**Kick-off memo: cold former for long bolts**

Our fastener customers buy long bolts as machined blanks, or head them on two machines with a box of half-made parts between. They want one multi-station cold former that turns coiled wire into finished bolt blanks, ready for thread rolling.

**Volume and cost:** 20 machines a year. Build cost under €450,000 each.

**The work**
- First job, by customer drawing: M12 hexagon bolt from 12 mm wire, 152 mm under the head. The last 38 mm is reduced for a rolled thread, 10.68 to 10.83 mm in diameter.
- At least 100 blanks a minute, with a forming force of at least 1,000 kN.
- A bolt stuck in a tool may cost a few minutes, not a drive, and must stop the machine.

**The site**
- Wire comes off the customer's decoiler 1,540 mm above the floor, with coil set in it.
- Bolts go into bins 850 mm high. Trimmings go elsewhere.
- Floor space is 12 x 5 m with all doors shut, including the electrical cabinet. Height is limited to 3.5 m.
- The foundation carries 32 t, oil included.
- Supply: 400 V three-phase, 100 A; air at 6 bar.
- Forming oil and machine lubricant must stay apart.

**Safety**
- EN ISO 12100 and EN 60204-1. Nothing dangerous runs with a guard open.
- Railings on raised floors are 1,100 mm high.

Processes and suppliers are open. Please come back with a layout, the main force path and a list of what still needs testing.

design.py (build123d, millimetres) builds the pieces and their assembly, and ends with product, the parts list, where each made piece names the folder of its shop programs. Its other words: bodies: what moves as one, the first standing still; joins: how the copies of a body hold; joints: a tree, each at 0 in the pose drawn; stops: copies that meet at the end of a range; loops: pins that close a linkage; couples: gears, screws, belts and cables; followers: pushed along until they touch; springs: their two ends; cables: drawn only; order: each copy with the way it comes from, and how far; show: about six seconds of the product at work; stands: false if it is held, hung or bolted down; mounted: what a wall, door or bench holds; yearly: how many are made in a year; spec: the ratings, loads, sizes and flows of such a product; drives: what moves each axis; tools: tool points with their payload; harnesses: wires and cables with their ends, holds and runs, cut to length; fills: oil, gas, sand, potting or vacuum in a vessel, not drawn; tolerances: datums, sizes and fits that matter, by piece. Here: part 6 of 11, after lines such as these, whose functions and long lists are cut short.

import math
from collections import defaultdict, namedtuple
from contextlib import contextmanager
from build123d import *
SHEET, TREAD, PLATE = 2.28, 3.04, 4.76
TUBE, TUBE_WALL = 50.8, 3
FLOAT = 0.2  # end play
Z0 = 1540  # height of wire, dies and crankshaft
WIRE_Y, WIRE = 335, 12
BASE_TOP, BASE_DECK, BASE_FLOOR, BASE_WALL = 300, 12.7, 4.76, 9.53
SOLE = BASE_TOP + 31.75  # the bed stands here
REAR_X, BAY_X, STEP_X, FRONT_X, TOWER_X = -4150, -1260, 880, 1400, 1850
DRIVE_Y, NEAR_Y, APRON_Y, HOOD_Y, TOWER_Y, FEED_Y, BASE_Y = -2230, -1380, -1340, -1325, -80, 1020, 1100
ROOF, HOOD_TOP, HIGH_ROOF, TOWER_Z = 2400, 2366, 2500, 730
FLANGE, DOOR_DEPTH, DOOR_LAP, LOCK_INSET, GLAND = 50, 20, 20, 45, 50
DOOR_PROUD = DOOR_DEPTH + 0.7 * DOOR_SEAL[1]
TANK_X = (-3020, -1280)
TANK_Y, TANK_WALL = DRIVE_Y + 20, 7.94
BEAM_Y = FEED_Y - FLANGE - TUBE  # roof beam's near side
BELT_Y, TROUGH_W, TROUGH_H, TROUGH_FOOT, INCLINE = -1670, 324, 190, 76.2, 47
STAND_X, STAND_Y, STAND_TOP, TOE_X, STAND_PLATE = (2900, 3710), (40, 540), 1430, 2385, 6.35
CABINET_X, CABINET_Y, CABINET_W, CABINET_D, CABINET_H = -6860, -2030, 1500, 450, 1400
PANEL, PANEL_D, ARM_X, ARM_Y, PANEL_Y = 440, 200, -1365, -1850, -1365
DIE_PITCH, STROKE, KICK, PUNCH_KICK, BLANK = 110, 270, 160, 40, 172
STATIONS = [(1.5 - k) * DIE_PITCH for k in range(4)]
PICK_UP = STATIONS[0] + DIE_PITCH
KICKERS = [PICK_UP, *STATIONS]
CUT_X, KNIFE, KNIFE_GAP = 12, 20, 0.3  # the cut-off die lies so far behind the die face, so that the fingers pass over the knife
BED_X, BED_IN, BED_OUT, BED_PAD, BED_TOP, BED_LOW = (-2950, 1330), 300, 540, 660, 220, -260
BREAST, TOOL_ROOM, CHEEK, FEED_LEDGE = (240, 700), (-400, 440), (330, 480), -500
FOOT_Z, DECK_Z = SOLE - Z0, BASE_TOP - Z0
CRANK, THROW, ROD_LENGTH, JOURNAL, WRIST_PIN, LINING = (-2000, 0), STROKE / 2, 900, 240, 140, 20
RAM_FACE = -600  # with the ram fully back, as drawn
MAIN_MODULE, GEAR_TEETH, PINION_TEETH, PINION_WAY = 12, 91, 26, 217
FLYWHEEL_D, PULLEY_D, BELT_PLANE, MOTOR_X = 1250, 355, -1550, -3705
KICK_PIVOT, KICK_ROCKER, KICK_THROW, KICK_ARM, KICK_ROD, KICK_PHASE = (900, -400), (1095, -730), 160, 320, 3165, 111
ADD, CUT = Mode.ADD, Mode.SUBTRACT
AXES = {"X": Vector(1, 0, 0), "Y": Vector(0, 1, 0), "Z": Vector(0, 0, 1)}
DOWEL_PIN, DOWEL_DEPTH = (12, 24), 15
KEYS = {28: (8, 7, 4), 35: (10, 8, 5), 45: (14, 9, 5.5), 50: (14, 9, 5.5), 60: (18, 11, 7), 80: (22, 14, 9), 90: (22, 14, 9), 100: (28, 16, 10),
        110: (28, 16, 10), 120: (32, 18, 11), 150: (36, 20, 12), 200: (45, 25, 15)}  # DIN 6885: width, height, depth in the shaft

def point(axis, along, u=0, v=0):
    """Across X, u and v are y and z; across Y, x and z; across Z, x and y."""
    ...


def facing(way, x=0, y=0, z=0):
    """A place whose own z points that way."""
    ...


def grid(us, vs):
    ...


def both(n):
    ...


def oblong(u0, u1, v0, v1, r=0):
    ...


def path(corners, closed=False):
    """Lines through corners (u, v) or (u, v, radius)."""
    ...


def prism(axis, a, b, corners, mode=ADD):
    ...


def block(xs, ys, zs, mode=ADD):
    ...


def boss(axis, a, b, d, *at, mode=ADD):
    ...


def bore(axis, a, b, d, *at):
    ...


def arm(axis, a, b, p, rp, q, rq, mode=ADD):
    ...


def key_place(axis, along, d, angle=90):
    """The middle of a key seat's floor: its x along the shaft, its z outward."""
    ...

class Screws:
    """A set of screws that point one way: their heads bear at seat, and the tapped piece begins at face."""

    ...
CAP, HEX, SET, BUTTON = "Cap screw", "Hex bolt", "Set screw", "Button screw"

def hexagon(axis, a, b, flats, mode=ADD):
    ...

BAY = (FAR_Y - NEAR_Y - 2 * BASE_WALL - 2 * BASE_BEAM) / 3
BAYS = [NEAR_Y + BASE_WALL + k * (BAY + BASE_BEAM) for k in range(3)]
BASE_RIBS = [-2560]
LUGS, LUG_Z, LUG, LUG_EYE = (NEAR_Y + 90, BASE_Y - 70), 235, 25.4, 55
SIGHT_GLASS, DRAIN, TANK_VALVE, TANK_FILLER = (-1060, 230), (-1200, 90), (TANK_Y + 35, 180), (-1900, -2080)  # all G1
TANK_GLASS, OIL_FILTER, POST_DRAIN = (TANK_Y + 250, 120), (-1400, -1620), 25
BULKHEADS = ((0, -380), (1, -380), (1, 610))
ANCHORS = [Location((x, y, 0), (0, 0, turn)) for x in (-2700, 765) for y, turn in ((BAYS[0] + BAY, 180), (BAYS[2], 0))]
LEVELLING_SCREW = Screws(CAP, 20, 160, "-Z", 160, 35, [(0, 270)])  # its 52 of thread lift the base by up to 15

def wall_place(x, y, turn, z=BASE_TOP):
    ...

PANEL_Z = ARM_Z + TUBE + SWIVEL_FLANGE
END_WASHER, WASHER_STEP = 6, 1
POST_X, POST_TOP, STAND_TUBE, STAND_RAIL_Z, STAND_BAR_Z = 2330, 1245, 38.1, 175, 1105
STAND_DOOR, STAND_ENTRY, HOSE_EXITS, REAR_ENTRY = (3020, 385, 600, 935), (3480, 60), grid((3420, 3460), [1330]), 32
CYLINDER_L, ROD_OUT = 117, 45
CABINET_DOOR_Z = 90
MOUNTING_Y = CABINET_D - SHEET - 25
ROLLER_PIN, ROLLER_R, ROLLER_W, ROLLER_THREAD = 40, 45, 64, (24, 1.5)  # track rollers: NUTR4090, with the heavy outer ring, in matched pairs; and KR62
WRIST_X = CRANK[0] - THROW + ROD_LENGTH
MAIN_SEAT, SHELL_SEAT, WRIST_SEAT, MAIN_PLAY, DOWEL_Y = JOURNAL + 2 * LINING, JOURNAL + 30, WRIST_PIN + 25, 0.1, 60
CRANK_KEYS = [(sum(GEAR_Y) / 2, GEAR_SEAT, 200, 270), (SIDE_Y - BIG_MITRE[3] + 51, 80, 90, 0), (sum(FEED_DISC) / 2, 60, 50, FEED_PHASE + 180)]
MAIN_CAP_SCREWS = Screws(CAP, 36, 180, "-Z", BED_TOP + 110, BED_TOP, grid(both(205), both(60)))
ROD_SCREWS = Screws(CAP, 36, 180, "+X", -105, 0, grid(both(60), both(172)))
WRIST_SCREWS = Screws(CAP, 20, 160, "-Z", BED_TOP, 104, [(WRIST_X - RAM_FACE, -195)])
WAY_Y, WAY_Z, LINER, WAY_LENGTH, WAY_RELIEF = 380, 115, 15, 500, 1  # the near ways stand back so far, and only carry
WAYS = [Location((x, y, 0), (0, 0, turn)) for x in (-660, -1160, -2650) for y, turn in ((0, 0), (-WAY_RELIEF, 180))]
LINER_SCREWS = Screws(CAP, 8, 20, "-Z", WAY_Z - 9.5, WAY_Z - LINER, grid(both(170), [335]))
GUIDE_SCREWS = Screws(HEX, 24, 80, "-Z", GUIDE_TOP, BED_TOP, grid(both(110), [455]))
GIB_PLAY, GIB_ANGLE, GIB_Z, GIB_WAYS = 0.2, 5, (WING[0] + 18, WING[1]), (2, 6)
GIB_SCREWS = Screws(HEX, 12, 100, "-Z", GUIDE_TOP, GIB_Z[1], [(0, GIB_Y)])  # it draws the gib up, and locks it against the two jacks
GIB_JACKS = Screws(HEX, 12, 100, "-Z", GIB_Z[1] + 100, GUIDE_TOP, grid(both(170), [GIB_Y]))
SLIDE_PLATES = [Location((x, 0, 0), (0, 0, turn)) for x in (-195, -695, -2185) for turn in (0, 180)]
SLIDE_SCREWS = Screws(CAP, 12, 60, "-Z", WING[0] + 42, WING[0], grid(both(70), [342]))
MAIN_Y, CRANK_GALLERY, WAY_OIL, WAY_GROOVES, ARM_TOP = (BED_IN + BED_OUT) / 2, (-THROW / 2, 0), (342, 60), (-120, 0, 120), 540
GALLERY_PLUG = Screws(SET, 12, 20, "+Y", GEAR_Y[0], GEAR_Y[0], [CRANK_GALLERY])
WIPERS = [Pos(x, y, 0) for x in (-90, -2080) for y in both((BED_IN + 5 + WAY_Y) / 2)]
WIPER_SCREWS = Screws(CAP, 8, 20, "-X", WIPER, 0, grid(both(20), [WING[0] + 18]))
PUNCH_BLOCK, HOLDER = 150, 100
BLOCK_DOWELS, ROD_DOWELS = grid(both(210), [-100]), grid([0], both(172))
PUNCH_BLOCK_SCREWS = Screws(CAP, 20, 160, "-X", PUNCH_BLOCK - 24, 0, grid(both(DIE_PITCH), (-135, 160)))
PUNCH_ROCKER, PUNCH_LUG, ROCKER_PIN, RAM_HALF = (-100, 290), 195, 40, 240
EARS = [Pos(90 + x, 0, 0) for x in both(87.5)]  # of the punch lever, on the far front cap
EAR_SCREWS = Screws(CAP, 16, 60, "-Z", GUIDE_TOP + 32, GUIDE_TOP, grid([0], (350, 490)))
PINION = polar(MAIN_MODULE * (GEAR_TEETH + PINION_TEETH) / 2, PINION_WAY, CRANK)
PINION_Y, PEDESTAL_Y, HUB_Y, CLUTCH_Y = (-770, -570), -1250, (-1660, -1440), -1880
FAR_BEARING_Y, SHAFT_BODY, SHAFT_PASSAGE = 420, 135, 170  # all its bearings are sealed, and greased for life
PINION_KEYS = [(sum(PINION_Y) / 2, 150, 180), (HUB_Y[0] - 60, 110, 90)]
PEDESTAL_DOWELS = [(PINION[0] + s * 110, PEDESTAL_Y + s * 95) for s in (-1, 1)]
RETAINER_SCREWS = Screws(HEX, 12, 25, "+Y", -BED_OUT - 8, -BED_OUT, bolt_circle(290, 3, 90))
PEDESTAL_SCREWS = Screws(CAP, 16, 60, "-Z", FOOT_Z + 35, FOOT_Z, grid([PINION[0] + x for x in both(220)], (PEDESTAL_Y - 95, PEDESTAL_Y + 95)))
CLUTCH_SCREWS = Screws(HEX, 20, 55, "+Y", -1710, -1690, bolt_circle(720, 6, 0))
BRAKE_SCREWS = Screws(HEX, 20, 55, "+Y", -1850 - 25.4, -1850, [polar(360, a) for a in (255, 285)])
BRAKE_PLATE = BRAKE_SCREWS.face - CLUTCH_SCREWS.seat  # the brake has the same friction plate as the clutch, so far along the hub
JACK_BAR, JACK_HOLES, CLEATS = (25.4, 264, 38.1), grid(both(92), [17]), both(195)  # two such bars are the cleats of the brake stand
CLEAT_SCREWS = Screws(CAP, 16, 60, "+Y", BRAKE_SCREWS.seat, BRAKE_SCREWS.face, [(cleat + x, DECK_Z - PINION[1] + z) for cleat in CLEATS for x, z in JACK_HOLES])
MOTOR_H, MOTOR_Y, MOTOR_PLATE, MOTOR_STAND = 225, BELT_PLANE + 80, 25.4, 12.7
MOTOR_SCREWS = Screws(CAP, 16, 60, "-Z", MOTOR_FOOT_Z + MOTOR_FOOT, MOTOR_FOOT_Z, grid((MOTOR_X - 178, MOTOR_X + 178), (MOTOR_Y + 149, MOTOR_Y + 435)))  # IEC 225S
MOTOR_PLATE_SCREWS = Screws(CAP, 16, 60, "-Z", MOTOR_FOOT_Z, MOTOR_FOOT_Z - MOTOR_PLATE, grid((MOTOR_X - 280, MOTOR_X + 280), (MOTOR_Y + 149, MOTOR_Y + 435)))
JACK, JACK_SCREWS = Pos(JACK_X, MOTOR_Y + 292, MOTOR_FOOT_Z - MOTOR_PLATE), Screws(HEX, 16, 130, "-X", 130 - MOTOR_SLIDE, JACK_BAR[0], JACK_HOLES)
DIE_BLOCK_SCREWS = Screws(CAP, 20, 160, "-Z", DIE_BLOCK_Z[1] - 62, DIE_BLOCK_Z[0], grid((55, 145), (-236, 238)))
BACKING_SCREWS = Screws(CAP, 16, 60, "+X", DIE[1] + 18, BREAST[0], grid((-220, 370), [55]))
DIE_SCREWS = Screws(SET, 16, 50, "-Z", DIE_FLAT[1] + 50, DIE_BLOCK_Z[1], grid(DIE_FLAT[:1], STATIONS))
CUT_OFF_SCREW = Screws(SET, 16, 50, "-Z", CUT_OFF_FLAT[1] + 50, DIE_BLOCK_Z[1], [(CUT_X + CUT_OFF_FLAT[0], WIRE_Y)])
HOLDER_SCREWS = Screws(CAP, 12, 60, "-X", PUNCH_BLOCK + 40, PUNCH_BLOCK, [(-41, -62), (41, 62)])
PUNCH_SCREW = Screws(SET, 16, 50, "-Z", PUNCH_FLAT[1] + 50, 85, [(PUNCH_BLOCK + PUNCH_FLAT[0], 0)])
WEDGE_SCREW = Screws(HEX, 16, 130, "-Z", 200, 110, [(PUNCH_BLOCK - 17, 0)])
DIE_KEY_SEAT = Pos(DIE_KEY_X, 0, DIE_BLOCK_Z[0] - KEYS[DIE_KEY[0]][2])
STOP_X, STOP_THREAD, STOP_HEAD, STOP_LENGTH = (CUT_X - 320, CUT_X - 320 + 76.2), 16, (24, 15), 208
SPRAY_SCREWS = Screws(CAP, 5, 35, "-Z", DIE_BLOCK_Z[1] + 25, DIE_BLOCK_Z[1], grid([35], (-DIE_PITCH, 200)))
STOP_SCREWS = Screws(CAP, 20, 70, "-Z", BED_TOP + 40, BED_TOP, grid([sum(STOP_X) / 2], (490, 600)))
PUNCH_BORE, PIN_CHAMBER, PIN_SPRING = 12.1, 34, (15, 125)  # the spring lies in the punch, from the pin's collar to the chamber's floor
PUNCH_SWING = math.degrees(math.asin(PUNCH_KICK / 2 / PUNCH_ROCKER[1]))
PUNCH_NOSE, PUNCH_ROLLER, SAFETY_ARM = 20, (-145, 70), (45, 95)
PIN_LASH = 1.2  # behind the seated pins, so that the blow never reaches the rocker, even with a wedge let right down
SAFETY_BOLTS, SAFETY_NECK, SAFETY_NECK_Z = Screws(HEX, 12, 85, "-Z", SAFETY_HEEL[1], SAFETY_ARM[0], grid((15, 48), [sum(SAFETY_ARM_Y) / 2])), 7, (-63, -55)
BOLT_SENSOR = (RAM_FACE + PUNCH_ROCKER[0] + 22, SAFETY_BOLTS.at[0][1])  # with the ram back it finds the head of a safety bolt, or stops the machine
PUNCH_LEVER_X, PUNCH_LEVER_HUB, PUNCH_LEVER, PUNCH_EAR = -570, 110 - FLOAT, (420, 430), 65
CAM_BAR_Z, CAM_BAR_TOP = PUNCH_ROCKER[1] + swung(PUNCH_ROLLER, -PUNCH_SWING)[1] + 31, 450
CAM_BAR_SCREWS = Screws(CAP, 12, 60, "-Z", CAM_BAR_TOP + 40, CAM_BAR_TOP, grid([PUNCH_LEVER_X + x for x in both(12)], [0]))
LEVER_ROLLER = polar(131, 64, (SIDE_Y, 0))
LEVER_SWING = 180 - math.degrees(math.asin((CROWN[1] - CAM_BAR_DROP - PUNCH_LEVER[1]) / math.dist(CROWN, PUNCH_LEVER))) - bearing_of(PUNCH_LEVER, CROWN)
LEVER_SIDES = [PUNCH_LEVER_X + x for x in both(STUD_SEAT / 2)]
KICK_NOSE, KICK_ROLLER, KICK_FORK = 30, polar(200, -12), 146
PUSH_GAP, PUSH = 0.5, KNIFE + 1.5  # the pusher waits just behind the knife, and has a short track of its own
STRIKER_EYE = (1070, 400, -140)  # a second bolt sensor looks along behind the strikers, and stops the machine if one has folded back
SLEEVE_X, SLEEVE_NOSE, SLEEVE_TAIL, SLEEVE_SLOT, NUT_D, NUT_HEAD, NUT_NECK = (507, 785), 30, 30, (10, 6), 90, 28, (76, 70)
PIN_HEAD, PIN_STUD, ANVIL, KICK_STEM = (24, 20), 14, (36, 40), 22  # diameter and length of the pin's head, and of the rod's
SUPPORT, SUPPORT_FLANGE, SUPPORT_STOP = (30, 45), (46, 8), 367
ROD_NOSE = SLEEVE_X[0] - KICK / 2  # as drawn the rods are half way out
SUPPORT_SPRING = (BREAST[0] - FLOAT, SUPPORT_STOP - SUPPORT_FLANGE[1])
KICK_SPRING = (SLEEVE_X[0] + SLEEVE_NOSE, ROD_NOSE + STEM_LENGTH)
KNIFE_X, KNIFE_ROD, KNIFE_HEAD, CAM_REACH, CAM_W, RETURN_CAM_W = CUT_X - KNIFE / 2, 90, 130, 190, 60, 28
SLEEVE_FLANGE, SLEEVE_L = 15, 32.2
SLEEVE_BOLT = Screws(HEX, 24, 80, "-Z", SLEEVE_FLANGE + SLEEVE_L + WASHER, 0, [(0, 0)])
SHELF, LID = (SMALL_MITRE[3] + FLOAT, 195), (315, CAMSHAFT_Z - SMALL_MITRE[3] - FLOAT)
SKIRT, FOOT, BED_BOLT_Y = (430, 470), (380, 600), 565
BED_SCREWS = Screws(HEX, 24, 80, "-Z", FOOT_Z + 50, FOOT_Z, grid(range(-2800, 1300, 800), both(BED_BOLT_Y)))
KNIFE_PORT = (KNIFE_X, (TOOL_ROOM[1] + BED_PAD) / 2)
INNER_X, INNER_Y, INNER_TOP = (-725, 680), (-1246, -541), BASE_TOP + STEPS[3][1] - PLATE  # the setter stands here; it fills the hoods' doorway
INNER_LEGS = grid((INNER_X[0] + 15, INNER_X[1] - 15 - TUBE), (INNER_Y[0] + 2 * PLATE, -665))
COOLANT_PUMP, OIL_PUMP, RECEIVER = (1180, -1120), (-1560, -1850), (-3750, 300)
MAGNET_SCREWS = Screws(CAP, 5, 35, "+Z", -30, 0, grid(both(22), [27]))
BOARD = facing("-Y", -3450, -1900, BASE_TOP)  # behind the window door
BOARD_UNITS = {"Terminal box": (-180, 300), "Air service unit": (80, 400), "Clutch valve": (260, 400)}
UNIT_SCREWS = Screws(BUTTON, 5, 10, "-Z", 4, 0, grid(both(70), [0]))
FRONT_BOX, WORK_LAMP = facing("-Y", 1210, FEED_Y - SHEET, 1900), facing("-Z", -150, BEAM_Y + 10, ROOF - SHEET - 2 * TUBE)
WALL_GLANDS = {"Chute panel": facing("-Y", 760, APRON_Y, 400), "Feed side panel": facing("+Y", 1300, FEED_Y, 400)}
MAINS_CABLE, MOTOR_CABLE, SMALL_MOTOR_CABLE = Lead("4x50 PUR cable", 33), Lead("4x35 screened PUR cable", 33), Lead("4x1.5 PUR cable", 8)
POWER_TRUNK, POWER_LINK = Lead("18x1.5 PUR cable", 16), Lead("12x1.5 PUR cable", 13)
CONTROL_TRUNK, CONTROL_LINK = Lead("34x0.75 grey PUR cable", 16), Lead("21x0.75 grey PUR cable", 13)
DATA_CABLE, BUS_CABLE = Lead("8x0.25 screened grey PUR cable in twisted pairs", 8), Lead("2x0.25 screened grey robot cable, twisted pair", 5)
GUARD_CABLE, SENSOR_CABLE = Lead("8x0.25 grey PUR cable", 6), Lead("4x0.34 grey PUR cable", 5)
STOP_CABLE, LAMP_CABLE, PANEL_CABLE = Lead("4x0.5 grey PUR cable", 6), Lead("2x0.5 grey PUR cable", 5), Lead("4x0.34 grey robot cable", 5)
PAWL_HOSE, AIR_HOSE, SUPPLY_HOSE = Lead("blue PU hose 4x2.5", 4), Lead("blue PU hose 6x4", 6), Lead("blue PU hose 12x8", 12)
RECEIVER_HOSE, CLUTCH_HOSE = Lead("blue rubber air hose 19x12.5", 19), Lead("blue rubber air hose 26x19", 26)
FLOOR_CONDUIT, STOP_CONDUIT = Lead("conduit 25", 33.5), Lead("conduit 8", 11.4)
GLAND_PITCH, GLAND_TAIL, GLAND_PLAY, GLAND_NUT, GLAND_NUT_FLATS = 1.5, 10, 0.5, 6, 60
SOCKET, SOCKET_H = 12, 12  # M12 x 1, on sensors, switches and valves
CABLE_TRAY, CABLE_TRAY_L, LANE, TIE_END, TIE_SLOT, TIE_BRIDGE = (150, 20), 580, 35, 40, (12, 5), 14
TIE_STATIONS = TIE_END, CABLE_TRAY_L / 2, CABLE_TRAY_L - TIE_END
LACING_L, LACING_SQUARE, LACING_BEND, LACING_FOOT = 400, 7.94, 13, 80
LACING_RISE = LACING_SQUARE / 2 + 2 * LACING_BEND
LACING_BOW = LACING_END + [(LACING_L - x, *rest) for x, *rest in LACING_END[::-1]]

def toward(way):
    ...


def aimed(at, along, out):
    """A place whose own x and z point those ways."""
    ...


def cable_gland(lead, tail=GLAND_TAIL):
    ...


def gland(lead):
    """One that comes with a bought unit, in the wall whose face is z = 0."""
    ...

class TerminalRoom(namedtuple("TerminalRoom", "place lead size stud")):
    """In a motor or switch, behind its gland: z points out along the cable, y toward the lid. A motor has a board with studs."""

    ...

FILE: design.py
def make_lacing_bar():
    with BuildPart() as bar:  # its ends are turned under as feet, which take a light weld along both sides
        line = Plane.XZ * path(LACING_BOW)
        with BuildSketch(Plane(line @ 0, AXES["Y"], line % 0)) as section:
            Rectangle(LACING_SQUARE, LACING_SQUARE)
        sweep(section.sketch, line)
    return bar.part


class Carrier:
    """A row of like pieces, each welded to its host. It runs from start that way, and looks out from the face that it stands on."""

    def __init__(self, start, along, out, *hosts, gap=0):
        self.start, self.along, self.out, self.hosts, self.pitch = Vector(start), along, out, hosts, self.length + gap
        self.places, self.copies = [aimed(start, along, out) * Pos(k * self.pitch, 0) for k in range(len(hosts))], []
        self.wall = hosts[0].wall if isinstance(hosts[0], Carrier) else hosts[0]


class Tray(Carrier):
    piece, length = "Cable tray", CABLE_TRAY_L

    def __init__(self, *where, raised=False):
        """raised: it stands on its flanges, so that ties pass between it and the wall."""
        super().__init__(*where)
        self.middle = self.start + toward(self.out) * (CABLE_TRAY[1] if raised else SHEET)
        if raised:
            self.places = [place * Location((0, 0, CABLE_TRAY[1]), (180, 0, 0)) for place in self.places]

    def ties(self, lane, first, last):
        """In the lane on that side, or the middle one, at the stations between two coordinates."""
        axis, start, count = AXES[self.along[1]], self.middle + (toward(lane) * LANE if lane else Vector()), len(self.copies)
        seats = [(self.copies[k], start + toward(self.along) * (k * self.pitch + x)) for k, x in (*grid(range(count), TIE_STATIONS[:2]), (count - 1, TIE_STATIONS[2]))]
        ties = [tie(copy, seat, self.along, self.out) for copy, seat in seats if min(first, last) <= seat.dot(axis) <= max(first, last)]
        return sorted(ties, key=lambda fix: abs(fix.at.dot(axis) - first))


class LacingBar(Carrier):
    piece, length, rise, across = "Lacing bar", LACING_L, LACING_RISE, LACING_SQUARE

    def ties(self, side, *coordinates):
        axis, start = AXES[self.along[1]], self.start + toward(self.out) * self.rise + toward(side) * self.across / 2
        seats = [start + axis * (at - start.dot(axis)) for at in coordinates]
        return [tie(self.copies[int((seat - start).length // self.pitch)], seat, self.along, side) for seat in seats]


class CableArm(LacingBar):
    """A tube, cut to one of the lengths that the platform and the conveyor's stand take."""
    length, rise = POST_TOP, 0

    def __init__(self, piece, *where):
        super().__init__(*where)
        self.piece, self.across = piece, STAND_TUBE if "Conveyor" in piece else TUBE
        lying = Pos(0, self.across) * Rot(0, 0, -90) if piece == "Conveyor bar" else facing("+X")
        self.places = [self.places[0] * Pos(0, -self.across / 2, -self.across / 2) * lying]

    def with_bar(self, side, reach):
        """A lacing bar on that side, which ends so far out."""
        return LacingBar(self.start + toward(self.along) * (reach - LACING_L) + toward(side) * self.across / 2, self.along, side, self)


CABINET_LANES, CONDUIT_Z = {"motor": 400, "power trunk": 330, "control trunk": 245, "data trunk": 175}, 37  # from the cabinet's front, and over the floor
CABINET_GLANDS = {**{name: facing("+X", CABINET_W, y, CONDUIT_Z) for name, y in CABINET_LANES.items()}, "mains": aimed((1463, CABINET_D, 200), "+Z", "+Y")}
FLOOR_LANES = [CABINET_Y + CABINET_LANES[name] - LANE for name in ("motor", "control trunk")]  # a tray for 400 V, and one for signals
REAR_IN, FRONT_IN, FEED_IN, GAUGE_IN, SILL_IN = REAR_X + SHEET, FRONT_X - SHEET, FEED_Y - SHEET, NEAR_Y + SHEET, DRIVE_Y + TUBE  # the walls' inner faces
BEAM_UNDER, HEAD_UNDER = ROOF - SHEET - 2 * TUBE, ROOF - SHEET - TUBE
TRAY_Z = BEAM_UNDER - CABLE_TRAY[0] / 2
BOX_ARM = CableArm("Second leg", (REAR_IN, -2025, 960), "+X", "+Z", "Rear panel-3")
RISER_TRAY = Tray((REAR_IN, -2045, 1000), "+Z", "+X", *2 * ["Rear panel-3"], raised=True)
REAR_TRAY = Tray((REAR_X + FLANGE, 960, TRAY_Z), "-Y", "+X", "Roof beam-1", "Rear panel-1", None, "Rear panel-3", None)
BEAM_TRAYS = [Tray((x, BEAM_Y + TUBE, TRAY_Z), "+X", "-Y", *4 * ["Roof beam-1"]) for x in (-4010, -1465)]
ROOF_TRAY = Tray((FRONT_BOX.position.X, GAUGE_IN, ROOF - SHEET), "+Y", "+Z", "Gauge panel-1", None, None, "Roof beam-1")  # over the die hood's path

FRONT_TRAY = Tray((FRONT_IN, -1060, 560), "+Z", "-X", *3 * ["Front panel-1"], raised=True)
DECK_TRAY = Tray((-3190, -1640, BASE_TOP), "+Y", "+Z", *3 * ["Base deck-1"], raised=True)
OIL_POST = CableArm("Conveyor post", DECK_TRAY.middle + (50, 1718, 0), "+Z", "+Y", DECK_TRAY)
MOTOR_BAR = LacingBar((REAR_IN, CABINET_Y + CABINET_LANES["motor"], 400), "+Z", "+X", *2 * ["Rear panel-3"], gap=20)
AIR_BAR = LacingBar((REAR_IN, RECEIVER[1] + 150, 900), "+Z", "+X", *2 * ["Rear panel-1"], gap=200)
VALVE_BAR, BOARD_BAR = (LacingBar((-3540, BOARD.position.Y, z), "+X", "-Y", "Service board-1") for z in (840, 380))
SILL_BAR = LacingBar((-3440, SILL_IN, BASE_TOP + TUBE / 2), "+X", "+Y", *3 * ["Door head-1"], gap=340)
HEAD_BARS = [LacingBar((x, SILL_IN - 9, HEAD_UNDER), "+X", "-Z", *2 * ["Door head-2"], gap=200) for x in (-4000, -2600)]
BAY_BARS = [LacingBar((BAY_X - SHEET, y, z), "+Z", "-X", "Bay panel-1") for y, z in ((ARM_Y - 160, 1750), (ARM_Y, 1360))]
FAR_ARM = CableArm("First leg", (-1500, BEAM_Y + TUBE, 2350), "+Y", "-Z", "Roof beam-1")
SENSOR_ARM = CableArm("Conveyor bar", (PUNCH_LEVER_X, BEAM_Y + 25, BEAM_UNDER - STAND_TUBE / 2), "-Y", "-Z", "Roof beam-1")
FINGER_ARM = CableArm("Second leg", (60, BEAM_Y + 25, BEAM_UNDER - TUBE / 2), "-Y", "-Z", "Roof beam-1")
ROLL_ARM, EYE_ARM = (CableArm("Second leg", (x, FEED_IN, z), "-Y", "-Z", "Feed side panel-1") for x, z in ((965, 1910), (STRIKER_EYE[0] - 15, 1340)))
SUPPLY_BAR, RISER_BAR, *OVER_BARS = (LacingBar((x, FEED_IN, z), "+Z", "-Y", "Feed side panel-1") for x, z in ((915, 1740), (1010, 1860), (1160, 2080), (1235, 2080)))
STAND_BAR = LacingBar((WALL_GLANDS["Feed side panel"].position.X, FEED_IN, 520), "+Z", "-Y", *2 * ["Feed side panel-1"], gap=200)
PAWL_ARM = CableArm("Conveyor bar", EYE_ARM.start + (TUBE / 2, -80, 0), "+X", "-Z", EYE_ARM)
GAUGE_BAR = LacingBar((960, GAUGE_IN, 2030), "+Z", "+Y", "Gauge panel-1")
DOOR_BAR = LacingBar((FRONT_IN, -160, 2000), "+Z", "-X", "Front panel-1")
DECK_ARM = CableArm("Second leg", (FRONT_IN, -1190, 1100), "-X", "+Z", "Front panel-1")
FINGER_BAR, EYE_BAR, FEED_BAR = FINGER_ARM.with_bar("-Z", 475), EYE_ARM.with_bar("+Z", 475), DECK_ARM.with_bar("-Z", 420)
LEG_BAR = LacingBar((INNER_LEGS[2][0] + TUBE, INNER_LEGS[2][1] + TUBE / 2, 500), "+Z", "+X", "Fourth leg-3")
DECK_BAR = LacingBar((-530, INNER_Y[0] + PLATE / 2, INNER_TOP - 80), "+X", "-Z", *2 * ["Inner deck-1"], gap=300)
GUARD_BACKS = INNER_X[0] + FLANGE - SHEET, INNER_X[1] - FLANGE + SHEET
GUARD_BARS = [LacingBar((x, y, INNER_TOP + 60), "+Z", out, *2 * [f"Deck guard-{k}"], gap=20) for k, x, y, out in zip((1, 2), GUARD_BACKS, (-900, -1150), ("-X", "+X"))]
ENCODER_BAR = LacingBar((GUARD_BACKS[1], -1000, INNER_TOP + 720), "+Y", "+X", "Deck guard-2")
WALL_CARRIERS = [BOX_ARM, RISER_TRAY, MOTOR_BAR, AIR_BAR, *BAY_BARS, GAUGE_BAR, FRONT_TRAY, DOOR_BAR, DECK_ARM, FEED_BAR,  # welded on before the wall goes up
                 ROLL_ARM, EYE_ARM, EYE_BAR, SUPPLY_BAR, RISER_BAR, STAND_BAR, *OVER_BARS, PAWL_ARM]
LINTEL_TIES = [(STEP_X + 25, y, ROOF) for y in range(750, -1200, -270)]
TROUGH_BAR = LacingBar((960, BELT_Y + TROUGH_W / 2, 250), "+X", "+Y", "Trough side-2")
STAND_END_IN, STAND_FAR_IN = STAND_X[1] - STAND_PLATE, STAND_Y[1] - STAND_PLATE
SWITCH_BAR = LacingBar((STAND_END_IN, 220, 120), "+Z", "-X", *2 * ["Stand end-1"], gap=20)
CLAMP_BAR = LacingBar((sum(x for x, _ in HOSE_EXITS) / 2, STAND_FAR_IN, 830), "+Z", "-Y", "Stand far side-1")
STARTER_ARM = CableArm("Conveyor bar", (STAND_END_IN, 305, 1040), "-X", "+Z", "Stand end-1")
CASE_BAR = LacingBar((ARM_X - PANEL_D / 2 + SHEET, PANEL_Y, PANEL_Z + (PANEL - LACING_L) / 2), "+Z", "+X", "Panel case-1")
CABINET_TRAYS = [Tray((CABINET_X + 1340, y, SHEET), "-X", "+Z", *count * ["Cabinet shell-1"], raised=True) for y, count in zip(FLOOR_LANES, (2, 1))]
FLOOR_TRAYS = [Tray((CABINET_X + CABINET_W + 70, y, 0), "+X", "+Z", None, None, raised=True) for y in FLOOR_LANES]
STAND_TRAY = Tray((1480, 1200, 0), "+X", "+Z", *3 * [None], raised=True)
MAINS_BAR = LacingBar((CABINET_X + CABINET_W - SHEET, CABINET_Y + 300, 300), "+Z", "-X", *2 * ["Cabinet shell-1"], gap=100)
LAMP_BAR = LacingBar((CABINET_X + 1020, CABINET_Y - DOOR_PROUD + SHEET, 1180), "+X", "+Y", "Switch door-1")
DOOR_ARM = CableArm("Conveyor bar", (CABINET_X + 1340, CABINET_Y + MOUNTING_Y, 1200), "-Y", "+Z", "Mounting plate-1")

# Earth screws, each with a contact washer on a face that is kept free of paint; the wire leaves along the place's x
BOND_SCREW, TAB_SCREW = Screws(CAP, 8, 20, "-Z", 0, 0, [(0, 0)]), Screws(BUTTON, 5, 10, "-Z", PLATE, PLATE, MAGNET_SCREWS.at[:1])
BONDS = {"Tank lid": aimed((-3880, -1955, BASE_TOP), "+X", "+Z"), "Base deck": aimed((BED_X[0] - 200, 350, BASE_TOP), "+X", "+Z"), "Bed": aimed((BED_X[0], 350, 480), "-Z", "-X")}


def door_tabs(hand):
    """For a cabinet door's earth lead: under the doorway, and on the door near its hinges."""
    x = CABINET_X + CABINET_W / 2 + hand * 640
    return Pos(x, CABINET_Y + SHEET, CABINET_DOOR_Z), Pos(x, CABINET_Y - DOOR_PROUD + SHEET, 330)


# Terminal boxes, both alike; a gland that one doesn't use keeps its blanking plug
BOX, BOX_DEPTH, BOX_WALL, TERMINAL_PITCH, TERMINAL_ROW = 300, 120, 2, 5, (280, 60, 68)
BOX_SCREWS = Screws(BUTTON, 5, 10, "-Z", 4, 0, grid(both(BOX / 2 - 2), both(BOX / 2 + 12)))
REAR_ENTRIES = {"power trunk": (POWER_TRUNK, -1, 100, 55), "control trunk": (CONTROL_TRUNK, -1, 5, 55), "data trunk": (DATA_CABLE, -1, -70, 55),
                "oil pump": (SMALL_MOTOR_CABLE, -1, 125, 90), "oil pressure": (SENSOR_CABLE, -1, 55, 70),
                "power link": (POWER_LINK, 1, 105, 72), "control link": (CONTROL_LINK, 1, -20, 90), "data link": (DATA_CABLE, 1, -58, 90),
                "door 1": (GUARD_CABLE, 1, -88, 90), "door 2": (GUARD_CABLE, 1, -115, 90), "door 3": (GUARD_CABLE, 1, -128, 40), "door 4": (GUARD_CABLE, 1, -105, 40),
                "bay lamp": (LAMP_CABLE, 1, -82, 40), "panel bus": (BUS_CABLE, 1, -40, 64), "panel stop": (PANEL_CABLE, 1, -30, 40), "panel supply": (PANEL_CABLE, 1, -8, 40),
                "work lamp": (SENSOR_CABLE, 1, 14, 40), "bolt sensor": (SENSOR_CABLE, 1, 15, 90),
                "air pressure": (SENSOR_CABLE, 1, 36, 40), "clutch monitor": (SENSOR_CABLE, 1, 45, 90), "clutch A": (SENSOR_CABLE, 1, 58, 40), "clutch B": (SENSOR_CABLE, 1, 72, 90)}
FRONT_ENTRIES = {**{name: REAR_ENTRIES[name] for name in ("power link", "control link", "data link")},
                 **{name: (lead, *REAR_ENTRIES[like][1:]) for name, lead, like in (
                     ("hood 1", GUARD_CABLE, "door 3"), ("hood 2", GUARD_CABLE, "door 4"), ("door 5", GUARD_CABLE, "door 2"), ("door 6", GUARD_CABLE, "bay lamp"), ("air button", LAMP_CABLE, "panel stop"),
                     ("stop 3", STOP_CABLE, "panel supply"), ("stop 2", STOP_CABLE, "work lamp"), ("stop 1", STOP_CABLE, "air pressure"))},
                 "encoder": (DATA_CABLE, 1, -56, 40), "coolant pump": (SMALL_MOTOR_CABLE, 1, 84, 40), "conveyor": (SMALL_MOTOR_CABLE, 1, 114, 40),
                 "valves": (GUARD_CABLE, -1, -30, 30), "striker eye": (SENSOR_CABLE, -1, -30, 85), "stop 5": (STOP_CABLE, *REAR_ENTRIES["oil pressure"][1:]), "starter": REAR_ENTRIES["oil pump"]}


def unit_screws(name):
    return BOX_SCREWS if name == "Terminal box" else UNIT_SCREWS


def entry_place(side, x, depth):
    return aimed((x, side * BOX / 2, depth), "+X", "+Y" if side > 0 else "-Y")


def make_terminal_box():
    w, h, depth = TERMINAL_ROW
    with BuildPart() as box:
        prism("Z", 0, BOX_DEPTH, oblong(*both(BOX / 2), *both(BOX / 2), 5))
        for x, y in BOX_SCREWS.at:
            arm("Z", 0, BOX_SCREWS.seat, (0.85 * x, 0.85 * y), 12, (x, y), 9)  # wall lugs
        prism("Z", BOX_WALL, BOX_DEPTH - BOX_WALL, oblong(*both(BOX / 2 - BOX_WALL), *both(BOX / 2 - BOX_WALL), 3), CUT)
        boss("Z", BOX_DEPTH, BOX_DEPTH + 3, 10, *grid(both(BOX / 2 - 10), both(BOX / 2 - 10)))  # the lid's captive screws
        block(both(w / 2), both(h / 2), (0, depth))
        BOX_SCREWS.clear()
        for where, lead in {entry[1:]: entry[0] for entry in (*REAR_ENTRIES.values(), *FRONT_ENTRIES.values())}.items():
            with Locations(entry_place(*where)):
                gland(lead)
    return box.part


def make_cable_gland():
    return cable_gland(FLOOR_CONDUIT)


def make_gland_nut():
    with BuildPart() as nut:
        hexagon("Z", 0, GLAND_NUT, GLAND_NUT_FLATS)
        bore("Z", 0, GLAND_NUT, GLAND)
    return nut.part


REAR_BOX = BOARD * Pos(*BOARD_UNITS["Terminal box"])
LID_GLANDS = {"motor": (REAR_X + 85, MOTOR_BAR.start.Y), **{name: tuple((REAR_BOX * entry_place(*entry[1:])).position)[:2] for name, entry in REAR_ENTRIES.items() if "trunk" in name}}

# Glands, sockets and ports of the bought units, each in its own coordinates
MOTOR_ROOM = TerminalRoom(aimed((-105, 282, -192), "+Z", "-X"), MOTOR_CABLE, (180, 90, 190), 8)
SMALL_MOTOR_ROOM = TerminalRoom(aimed((0, 112, -154), "-X", "-Z"), SMALL_MOTOR_CABLE, (80, 36, 88), 4)
PUMP_ROOM = TerminalRoom(aimed((40, 90, 150), "-Z", "+X"), SMALL_MOTOR_CABLE, (70, 32, 75), 4)
BELT_SWITCH_IN = TerminalRoom(aimed((-30, -50, 25), "+X", "-Y"), SMALL_MOTOR_CABLE, (60, 36, 60), 0)
BELT_SWITCH_OUT = TerminalRoom(aimed((78, 0, 35), "+Y", "+X"), SMALL_MOTOR_CABLE, (60, 36, 60), 0)
STATION_GLAND, SWITCH_GLAND, SWITCH_ROOM = aimed((-34, 0, 30), "+Y", "-X"), aimed((0, 62, 30), "+X", "+Y"), (30, 45)
MAGNET_SOCKET, HOOD_LEADS = aimed((0, 42, -10), "+X", "+Y"), (aimed((32, 26, -15), "+Y", "+X"), aimed((-32, 26, -15), "+Y", "-X"))
SENSOR_SOCKET, ENCODER_SOCKET, LAMP_SOCKET = Pos(0, 0, 17 - SOCKET_H), aimed((29, 0, 55), "+Z", "+X"), aimed((-180, 5, 17), "+Y", "-X")
OIL_SOCKET, AIR_SOCKET, VALVES_SOCKET = Pos(28, 160, 100), aimed((0, 30, 70), "+X", "+Y"), aimed((60, 30, 20), "+Y", "+X")
CLUTCH_SOCKETS = {"clutch A": aimed((-25, 115, 58), "+X", "+Y"), "clutch B": aimed((25, 115, 58), "+X", "+Y"), "clutch monitor": aimed((-42, 55, 88), "+X", "+Y")}
SERVICE_PORT, CLUTCH_PORTS, UNION_PORT = aimed((38, 30, 62), "+X", "+Y"), [aimed((55, y, 60), "+Y", "+X") for y in both(28)], aimed((0, -33, 100), "+X", "-Y")
RECEIVER_PORTS = {hose: aimed((17 * toward(way).X, y, 360), "+Y", way) for hose, y, way in ((RECEIVER_HOSE, -150, "+X"), (CLUTCH_HOSE, 150, "+X"), (SUPPLY_HOSE, 150, "-X"))}
VALVE_NAMES, VALVE_PITCH = ("fingers", "rolls", "pawl", "clamp", "supply"), 22
VALVE_PORTS = {name: [aimed(((k - 2) * VALVE_PITCH, -65, z), "+X", "-Y") for z in (26, 10)[:1 if name == "fingers" else 2]] for k, name in enumerate(VALVE_NAMES[:4])}
GAUGE_PORTS, SUPPLY_PORT = [aimed(((k - 2) * VALVE_PITCH, 55, 70), "+X", "+Y") for k in range(5)], aimed((-45, 65, 20), "+X", "+Y")
CYLINDER_PORTS = [aimed((56.75, 0, z), "+Y", "+X") for z in (-10.5, 10.5 - CYLINDER_L)]
PAWL_PORTS = [Pos(38, y, 35) for y in both(6)]  # elbows, which point away from the gears


# ---------------------------------------------------------------- fitting: where each copy sits, what it moves with, and when it goes in

PLACES, BODIES = defaultdict(list), defaultdict(list)
JOINS, JOINTS, STOPS, LOOPS, COUPLES, FOLLOWERS, SPRINGS, DRIVES, MOUNTED, ORDER = ([] for _ in range(10))
FITTED = {}  # the copies that the wiring goes to
HERE = Location()
BENCH = {"frame": HERE, "body": "frame", "steps": ORDER}


@contextmanager
def working(**changes):
    before = dict(BENCH)
    BENCH.update(changes)
    yield
    BENCH.update(before)


def within(place):
    return working(frame=BENCH["frame"] * place)


def moving(body):
    return working(body=body)


def spot(at=(0, 0, 0)):
    return [round(v, 3) for v in (BENCH["frame"] * Pos(*at)).position]


def heading(way):
    return [round(v, 6) for v in (Rot(*BENCH["frame"].orientation) * Pos(AXES[way[1]] * int(way[0] + "1"))).position]


def upright(at, angle=0, y=0):
    """A place in the plane of x and z, turned anticlockwise as seen from the stairs."""
    return Location(point("Y", y, *at), (0, -angle, 0))


def put(copies, way, travel):
    """way and travel: one move outward from its place, or several; or how a belt is laid on."""
    if isinstance(way, tuple):
        how = {"path": [[length * v for v in heading(leg)] for leg, length in zip(way, travel)]}
    else:
        how = {"from": heading(way), "travel": travel} if way[0] in "+-" else {"in_place": way}
    BENCH["steps"].append({"put": copies, **how})


@contextmanager
def aside(name, way, travel):
    """What is built on the bench first, and then goes in as one."""
    steps = []
    with working(steps=steps):
        yield
    BENCH["steps"].append({"group": name, "steps": steps})
    put(["@" + name], way, travel)


def copy_of(name, place=HERE, body=None, **joins):
    PLACES[name].append(BENCH["frame"] * place)
    copy = f"{name}-{len(PLACES[name])}"
    BODIES[body or BENCH["body"]].append(copy)
    JOINS.extend([copy, other, how] for how, others in joins.items() for other in ([others] if isinstance(others, str) else others))
    return copy


def fit(name, place=HERE, way="+Z", travel=300, **joins):
    copy = copy_of(name, place, **joins)
    put([copy], way, travel)
    return copy


def fit_along(name, place, travel=100, **joins):
    """It comes in along its own z."""
    with within(place):
        return fit(name, travel=travel, **joins)


def screw(screws, *sides, reach=150, sunk=0):
    """sides: from where each in turn is brought, if there is no room over its hole."""
    copies = [copy_of(screws.name, place) for place in screws.places()]
    way, travel = "+-"[screws.sign > 0] + screws.axis, screws.length + sunk + 5
    for k, copy in enumerate(copies if sides else ()):
        put([copy], (way, sides[k % len(sides)]), (travel, reach))
    if not sides:
        put(copies, way, travel)


def fit_key(axis, along, d, length, angle=90):
    return fit_along(f"Key {KEYS[d][0]}x{KEYS[d][1]}x{length}", key_place(axis, along, d, angle), 30)


def fit_dowels(way, face, seat, at):
    """Pressed half way into that face of the seat, which looks that way."""
    for place in at:
        fit_along("Dowel pin", facing(way, *point(way[1], face, *place)) * Pos(0, 0, -DOWEL_PIN[1] / 2), 50, press=seat)


def joint(kind, name, axis, at=(0, 0, 0), **more):
    """A new body that moves on the one in hand."""
    JOINTS.append({"name": name, "type": kind, "on": BENCH["body"], "moves": name, "at": spot(at), "axis": heading(axis), **more})
    return name


def hinged(name, axis, at=(0, 0, 0), **more):
    return moving(joint("hinge", name, axis, at, **more))


def sliding(name, axis, at=(0, 0, 0), **more):
    return moving(joint("slide", name, axis, at, **more))


def pinned(first, second, axis, at):
    LOOPS.append({"between": [first, second], "at": spot(at), "axis": heading(axis)})


def geared(follows, drive, between, **how):
    COUPLES.append({"follows": follows, "drive": drive, "between": list(between), **how})


def follower(name, between, toward, first=False):
    """first: it drives followers that were fitted before it."""
    FOLLOWERS.insert(0 if first else len(FOLLOWERS), {"joint": name, "between": list(between), "toward": toward})


def stop(name, at, *between):
    STOPS.append({"joint": name, "at": at, "between": list(between)})


def sprung(copy, first, start, second, end):
    SPRINGS.append({"copy": copy, "from": [first, spot(start)], "to": [second, spot(end)]})


def fit_bearing(size, place, way, travel, outer, inner):
    """outer and inner: the body and the seat of each ring."""
    put([copy_of(f"Bearing {size} {name}", place, body, press=seat) for name, (body, seat) in (("outer", outer), ("inner", inner))], way, travel)


def fit_stud_roller(name, place):
    with within(place):
        roller = copy_of("Stud roller", Pos(0, 0, 0.9), joint("hinge", name, "+Z", (0, 0, 15)))
        put([copy_of("Stud roller stud"), roller], "+Z", 60)
    return roller


def fit_yoke_roller(name, way):
    roller = copy_of("Yoke roller", Pos(0, 0, 1 - ROLLER_W / 2), joint("hinge", name, "+Z"))
    put([copy_of("Yoke roller core", Pos(0, 0, -ROLLER_W / 2)), roller], way, 120)
    return roller


def close_sleeve(place):
    with within(place):
        fit("Pin washer", Pos(0, 0, SLEEVE_FLANGE + SLEEVE_L), travel=30)
        screw(SLEEVE_BOLT)


def fit_end_washer(screws):
    fit_along("End washer", screws.places()[0] * Pos(0, 0, -END_WASHER), 50)
    screw(screws)


def fit_mitre(name, apex, back, keyway_to, shaft):
    with within(Plane(apex, keyway_to, back).location):
        return fit(name, way="-Z", travel=450 if name == "Big mitre" else 100, press=shaft)


def fit_base():
    floor = fit("Base floor")
    MOUNTED.append(floor)
    front, rear = fit("Base front wall", weld=floor), fit("Base rear wall", weld=floor)
    near, *beams, _ = lengthwise = [fit(name, wall_place(x, y, turn, BASE_FLOOR), weld=(floor, front, rear)) for name, x, y, turn in (
        ("Base near wall", REAR_X + BASE_WALL, NEAR_Y, 0), ("Base beam", 0, BAYS[0] + BAY, 0), ("Base beam", REAR_X + FRONT_X, BAYS[2], 180), ("Base far wall", 0, 0, 0))]
    others = [fit("Base rib", Pos(x, BAYS[bay], BASE_FLOOR), weld=(floor, *lengthwise[bay:bay + 2])) for bay, x in (*grid([0], BASE_RIBS), *BULKHEADS)]
    others += [fit("Lifting lug", wall_place(x, y, turn, LUG_Z), weld=(floor, end)) for y in LUGS for x, turn, end in ((FRONT_X, 0, front), (REAR_X, 180, rear))]
    others += [fit("Anchor block", place, weld=(floor, beam)) for place, beam in zip(ANCHORS, 2 * beams)]
    deck = fit("Base deck", weld=(front, rear, *lengthwise, *others))
    for place in ANCHORS:
        with within(place):
            screw(LEVELLING_SCREW, sunk=BASE_TOP - LEVELLING_SCREW.seat)
    fit("Sole bar", Pos(0, BED_BOLT_Y, BASE_TOP), weld=deck)
    fit("Sole bar", facing("-Z", 0, -BED_BOLT_Y, SOLE), weld=deck)
    fit("Pedestal pad", Pos(0, 0, Z0), weld=deck)
    shell = fit("Tank shell", way="-Y", weld=near)
    side = fit("Tank side", Pos(TANK_X[0], TANK_Y, 0), "-Y", weld=shell)
    lid = fit("Tank lid", weld=(shell, side, deck))
    for x in CLEATS:
        fit("Jack bar", wall_place(PINION[0] + x, BRAKE_SCREWS.face, 90), weld=lid)
    fit_along("Sight glass", facing("+X", FRONT_X, *SIGHT_GLASS))
    fit_along("Sight glass", facing("-X", TANK_X[0], *TANK_GLASS))
    fit_along("Drain plug", facing("+X", FRONT_X, *DRAIN))
    fit_along("Drain plug", Pos(*TANK_FILLER, BASE_TOP))
    fit_along("Tank valve", facing("-X", TANK_X[0], *TANK_VALVE))
    for name, at in LID_GLANDS.items():
        FITTED["lid", name] = fit_along("Cable gland", facing("-Z", *at, BASE_TOP - BASE_DECK))
    for host in ("Tank lid", "Base deck"):
        FITTED["earth", host] = fit_along(BOND_SCREW.name, BONDS[host], 25)


def fit_bed():
    bed = fit("Bed")
    screw(BED_SCREWS, "-Y", "+Y")
    FITTED["earth", "Bed"] = fit_along(BOND_SCREW.name, Pos(0, 0, -Z0) * BONDS["Bed"], 25)
    for y in (TOOL_ROOM[1], KNIFE_PORT[1] + 10):  # oil is fed between them; their bores are E6, and close to H8 as they are pressed in
        fit_along("Bush 90x100", facing("+Y", KNIFE_X, y), 300, press=bed)
    for way, y in zip(("-Y", "+Y"), both(CHEEK[0])):
        fit_along("Bush 120x150", facing(way, *point("Y", y, *KICK_ROCKER)), 300, press=bed)
    for place in WAYS:
        with within(place):
            fit("Way liner")
            screw(LINER_SCREWS)


def fit_crank():
    with within(upright(CRANK)):
        with aside("crank", "+Z", 500):
            with hinged("crank", "+Y"):
                fit("Crankshaft")
                screw(GALLERY_PLUG)
                with within(Pos(-THROW, 0, 0)), hinged("connecting rod", "+Y"):
                    fit("Rod shell", way="+X")
                    fit("Rod shell", Rot(0, 180, 0), "-X")
                    rod = fit("Connecting rod", way="+X", travel=400)
                    fit("Wrist bush", Pos(ROD_LENGTH, 0, 0), "+Y", press=rod)
                    fit_dowels("-X", 0, rod, ROD_DOWELS)
                    with aside("rod cap", "-X", 300):
                        fit_along("Dowel pin", facing("+X", -SHELL_SEAT / 2 - 16), press=fit("Rod cap"))
                    screw(ROD_SCREWS)
            fit("Main bush", Rot(0, 0, 180), "-Y", 1000)
            fit("Main bush", way="+Y", travel=1000)
        for side, turn in (("near", 180), ("far", 0)):
            with within(Rot(0, 0, turn) * Pos(0, MAIN_Y, 0)):
                with aside(f"{side} main cap", "+Z", 300):
                    fit_along("Dowel pin", facing("-Z", 0, DOWEL_Y, MAIN_SEAT / 2 + 16), press=fit("Main cap"))
                screw(MAIN_CAP_SCREWS)


def fit_punches():
    with within(upright(PUNCH_ROCKER, -PUNCH_SWING)), hinged("punch rocker", "-Y", range=[0, 2 * PUNCH_SWING]), aside("punch rocker", "+Z", 400):
        rocker = fit("Punch rocker")
        for way, y in zip(("-Y", "+Y"), both(PUNCH_LUG - FLOAT - 30)):
            fit_along("Bush 40x30", facing(way, y=y), press=rocker)
        fit("Safety arm")
        for place in SAFETY_BOLTS.places():
            fit_along("Safety bolt", place)
        roller = fit_stud_roller("punch roller", facing("+Y", *point("Y", -15, *PUNCH_ROLLER)))
    follower("punch rocker", (roller, "Punch cam bar-1"), -1)
    fit("Punch rocker pin", upright(PUNCH_ROCKER), "-Y", 650, press="Ram-1")
    fit_dowels("+X", 0, "Ram-1", BLOCK_DOWELS)
    with aside("punch block", "+X", 150):
        fit("Punch block")
        for y in STATIONS:
            with within(Pos(0, y, 0)):
                fit("Punch wedge", way="-Z")
                fit("Nut M16", Pos(*WEDGE_SCREW.at[0], WEDGE_SCREW.face), "+X", 60)
                screw(WEDGE_SCREW)
    screw(PUNCH_BLOCK_SCREWS)
    for k, (y, punch) in enumerate(zip(STATIONS, ("Coning punch", "Heading punch", "Heading punch", "Trimming punch")), 1):
        with within(Pos(0, y, 0)):
            fit("Punch holder", way="+X")
            screw(HOLDER_SCREWS, sunk=60)
            with within(Pos(PUNCH_BLOCK, 0, 0)):
                with sliding(f"punch pin {k}", "+X", (-PUNCH_BLOCK / 2, 0, 0), range=[0, PUNCH_KICK - PIN_LASH]):
                    pin = fit("Punch pin" if punch == "Heading punch" else "Coning pin", way="+X", travel=400)
                stop(f"punch pin {k}", 0, pin, f"Punch wedge-{k}")
                follower(f"punch pin {k}", (pin, rocker), -1)
                spring = fit("Punch pin spring", facing("+X", PIN_SPRING[0]), "+X")
                sprung(spring, "ram", (PIN_SPRING[1], 0, 0), f"punch pin {k}", (PIN_SPRING[0], 0, 0))
                fit(punch, way="+X")
            screw(PUNCH_SCREW)


def fit_punch_lever():
    pivot, bearings = Pos(PUNCH_LEVER_X, *PUNCH_LEVER), []
    for ear in EARS:
        with within(WAYS[0] * ear):
            bearings.append(fit("Punch lever bearing"))
            screw(EAR_SCREWS)
    with hinged("punch lever", "+X", pivot.position, range=[0, LEVER_SWING]), aside("punch lever", "+Z", 400):
        lever = fit("Punch lever")
        for way in ("-X", "+X"):
            fit_along("Bush 40x30", pivot * facing(way) * Pos(0, 0, PUNCH_LEVER_HUB / 2 - 30), press=lever)
        fit("Punch cam bar", way="-Z")
        screw(CAM_BAR_SCREWS)
        fit("Bolt sensor", Pos(*BOLT_SENSOR, CAM_BAR_TOP))
        roller = fit_stud_roller("punch cam roller", facing("+X", LEVER_SIDES[1], *LEVER_ROLLER))
    fit("Transfer lever pin", pivot * facing("+X") * Pos(0, 0, -(SHELF[0] + LID[1]) / 2), "-X", press=bearings[0])
    follower("punch lever", (roller, "Punch cam-1"), -1, first=True)


def fit_ram():
    with sliding("ram", "+X", (WRIST_X, 0, WAY_Z), range=[0, STROKE]):
        with within(Pos(RAM_FACE, 0, 0)), aside("ram", "+Z", 600):
            fit("Ram")
            for place in SLIDE_PLATES:
                with within(place):
                    fit("Slide plate", way="+Y")
                    screw(SLIDE_SCREWS)
            for place in WIPERS:
                with within(place):
                    fit("Way wiper", way="+X", travel=50)
                    screw(WIPER_SCREWS)
            fit_punches()
        fit("Wrist pin", Pos(WRIST_X, 0, 0), "-Y", 850)
        with within(Pos(RAM_FACE, 0, 0)):
            screw(WRIST_SCREWS)
    pinned("connecting rod", "ram", "+Y", (WRIST_X, 0, 0))
    for k, place in enumerate(WAYS, 1):
        with within(place):
            with aside(f"guide cap {k}", "+Z", 400):
                fit("Cap liner", way="-Z", glue=fit("Guide cap"))
                if k in GIB_WAYS:
                    fit("Gib", way="-Z")
                    screw(GIB_SCREWS)
                    screw(GIB_JACKS)
            screw(GUIDE_SCREWS)

def fit_drive():
    shaft, bed, floating = ("pinion shaft", "Pinion shaft-1"), ("frame", "Bed-1"), ("frame", ())
    with within(upright(PINION)):
        with aside("pinion shaft", "-Y", 1100), hinged("pinion shaft", "+Y", (0, -BED_OUT, 0)):
            fit("Pinion shaft")
            fit_bearing(22228, facing("+Y", y=-BED_OUT), "+Y", 1100, bed, shaft)
        fit_bearing(6224, facing("+Y", y=FAR_BEARING_Y), "+Y", 300, floating, shaft)
        fit("Bearing retainer", way="-Y", travel=1400)
        screw(RETAINER_SCREWS)
        with moving("pinion shaft"):
            fit_key("Y", *PINION_KEYS[0])
            pinion = fit("Pinion", way="-Y", travel=1400, press=shaft[1])
        fit_bearing(22228, facing("+Y", y=PEDESTAL_Y - 34), "-Y", 700, floating, shaft)
    pedestal = fit("Shaft pedestal", way=("-Y", "+Z", "-Y"), travel=(300, 12, 500))
    screw(PEDESTAL_SCREWS)
    fit_dowels("+Z", FOOT_Z, (pedestal, "Pedestal pad-1"), PEDESTAL_DOWELS)
    with within(upright(CRANK)), moving("crank"):
        fit_key("Y", *CRANK_KEYS[0])
        gear = fit("Main gear", way="-Y", press="Crankshaft-1")
    geared("pinion shaft", "crank", (pinion, gear), ratio=-GEAR_TEETH / PINION_TEETH)
    with within(upright(PINION)):
        with moving("pinion shaft"):  # the flywheel runs free on it until the clutch grips its plate
            with hinged("flywheel", "+Y", (0, BELT_PLANE, 0), holds_by=["Clutch plate-1", "Clutch hub-1"]), aside("flywheel", "-Y", 500):
                wheel = fit("Flywheel")
                fit_bearing(6224, facing("-Y", y=HUB_Y[1]), "+Y", 100, ("flywheel", wheel), shaft)
                fit_along("Flywheel spacer", facing("-Y", y=HUB_Y[1] - 40), 300, body="pinion shaft")
                fit_bearing(6224, facing("+Y", y=HUB_Y[0]), "-Y", 100, ("flywheel", wheel), shaft)
            fit_key("Y", *PINION_KEYS[1])
            put([copy_of("Clutch hub", press=shaft[1]), copy_of("Clutch plate", body="flywheel"), copy_of("Clutch plate", Pos(0, BRAKE_PLATE, 0), "frame")], "-Y", 300)
        with moving("flywheel"):
            screw(CLUTCH_SCREWS, "+X", "+Z", "+Z", "-X", "-X", "+X")
    stand = fit("Motor stand", weld="Base deck-1")
    fit("Jack bar", JACK, weld=stand)
    fit("Motor plate")
    screw(MOTOR_PLATE_SCREWS)
    with within(JACK):
        screw(JACK_SCREWS)
    with within(upright((MOTOR_X, PINION[1]))):
        place = facing("-Y", y=MOTOR_Y)
        motor = [copy_of("Main motor", place), copy_of("Main motor shaft", place, joint("hinge", "main motor", "+Y", (0, MOTOR_Y, 0)))]
        put(motor, "+Z", 300)
        with moving("main motor"):
            pulley = fit("Motor pulley", way="-Y", press=motor[1])
    screw(MOTOR_SCREWS, "-X", "-X", "+X", "+X")
    geared("main motor", "pinion shaft", (pulley, wheel), belt=fit("Drive belt", upright(PINION, y=BELT_PLANE), "wound"))  # by way of the flywheel, with the clutch in
    with within(upright(PINION)):
        fit("Brake stand", way="-Y")
        screw(CLEAT_SCREWS)
        screw(BRAKE_SCREWS)
        with within(facing("-Y", y=CLUTCH_Y)):
            put([copy_of("Rotary union"), copy_of("Rotary union rotor", body="pinion shaft")], "+Z", 50)
    DRIVES.append({"joint": "crank", "by": motor, "rated": 2700, "peak": 6700, "speed": 720, "brake": True})  # 239 N m through belt, clutch and gears, 12.3 : 1; the flywheel adds the blow


def fit_kickers():
    for k, y in enumerate(KICKERS):
        with within(Pos(0, y, 0)):
            with aside(f"kicker {k}", "+X", 800):
                sleeve = fit("Kick sleeve", Pos(SLEEVE_X[0], 0, 0))
                spring = fit_along("Kick spring", facing("+X", KICK_SPRING[0]), 350, body=f"kick rod {k}")
                with sliding(f"kick rod {k}", "-X", (SLEEVE_X[0], 0, 0), range=list(both(KICK / 2)) if k else [0, PUSH]):
                    rod = fit("Kick rod", Pos(ROD_NOSE, 0, 0), "-X", 500)
                    if k:
                        stop(f"kick rod {k}", -KICK / 2, rod, sleeve)
                    fit("Kick plunger", Pos(KICK_PIVOT[0] - KICK_NOSE, 0, 0), "+X")
            sprung(spring, "frame", (KICK_SPRING[0], 0, 0), f"kick rod {k}", (KICK_SPRING[1], 0, 0))
            fit("Sleeve nut", Pos(BREAST[1], 0, 0), "+X")


def fit_dies():
    fit_along("Key 36x20x180", DIE_KEY_SEAT, 400)
    fit("Backing plate", travel=400)
    screw(BACKING_SCREWS, "+Z", reach=500, sunk=18)
    fit("Die block", travel=400)
    screw(DIE_BLOCK_SCREWS)
    pin_x = ROD_NOSE - ANVIL[1]
    fit("Pusher pin", Pos(pin_x, PICK_UP, 0), ("-X", "+Z"), (410, 400), body="kick rod 0")
    for k, (y, insert) in enumerate(zip(STATIONS, ("Reducing insert", "Heading insert A", "Heading insert B", "Heading insert C")), 1):
        with within(Pos(0, y, 0)):  # all of a station's tools go in through its die seat
            pin = fit("Reducing kick pin", Pos(pin_x, 0, 0), ("-X", "+Z"), (410, 400), body=f"kick rod {k}")
            with sliding(f"pin support {k}", "-X", (SUPPORT_STOP, 0, 0), range=[0, KICK / 2]):
                support = fit("Pin support", Pos(SUPPORT_STOP, 0, 0), ("-X", "+Z"), (380, 400))
            follower(f"pin support {k}", (support, pin), -1)
            stop(f"pin support {k}", 0, support, "Bed-1")
            spring = fit("Support spring", facing("+X", SUPPORT_SPRING[0]), ("-X", "+Z"), (380, 400))
            sprung(spring, "frame", (SUPPORT_SPRING[0], 0, 0), f"pin support {k}", (SUPPORT_SPRING[1], 0, 0))
            with aside(f"die {k}", ("-X", "+Z"), (250, 400)):
                fit(insert, way="-X", press=fit("Die case"))
    with within(Pos(CUT_X, WIRE_Y, 0)), aside("cut-off die", ("-X", "+Z"), (100, 400)):
        fit("Shear insert", way="-X", press=fit("Cut off die"))
    screw(DIE_SCREWS)
    screw(CUT_OFF_SCREW)
    fit("Spray bar")
    screw(SPRAY_SCREWS)
    fit("Wire tube", Pos(BREAST[0], WIRE_Y, 0), "+X", 1200, glue="Bed-1")
    with aside("wire stop", "+Z", 400):
        fit("Stop bracket")
        fit("Wire stop", Pos(CUT_X - BLANK, WIRE_Y, 0), "+X")
        fit_along("Nut M16", facing("-X", STOP_X[0], WIRE_Y))
    screw(STOP_SCREWS)
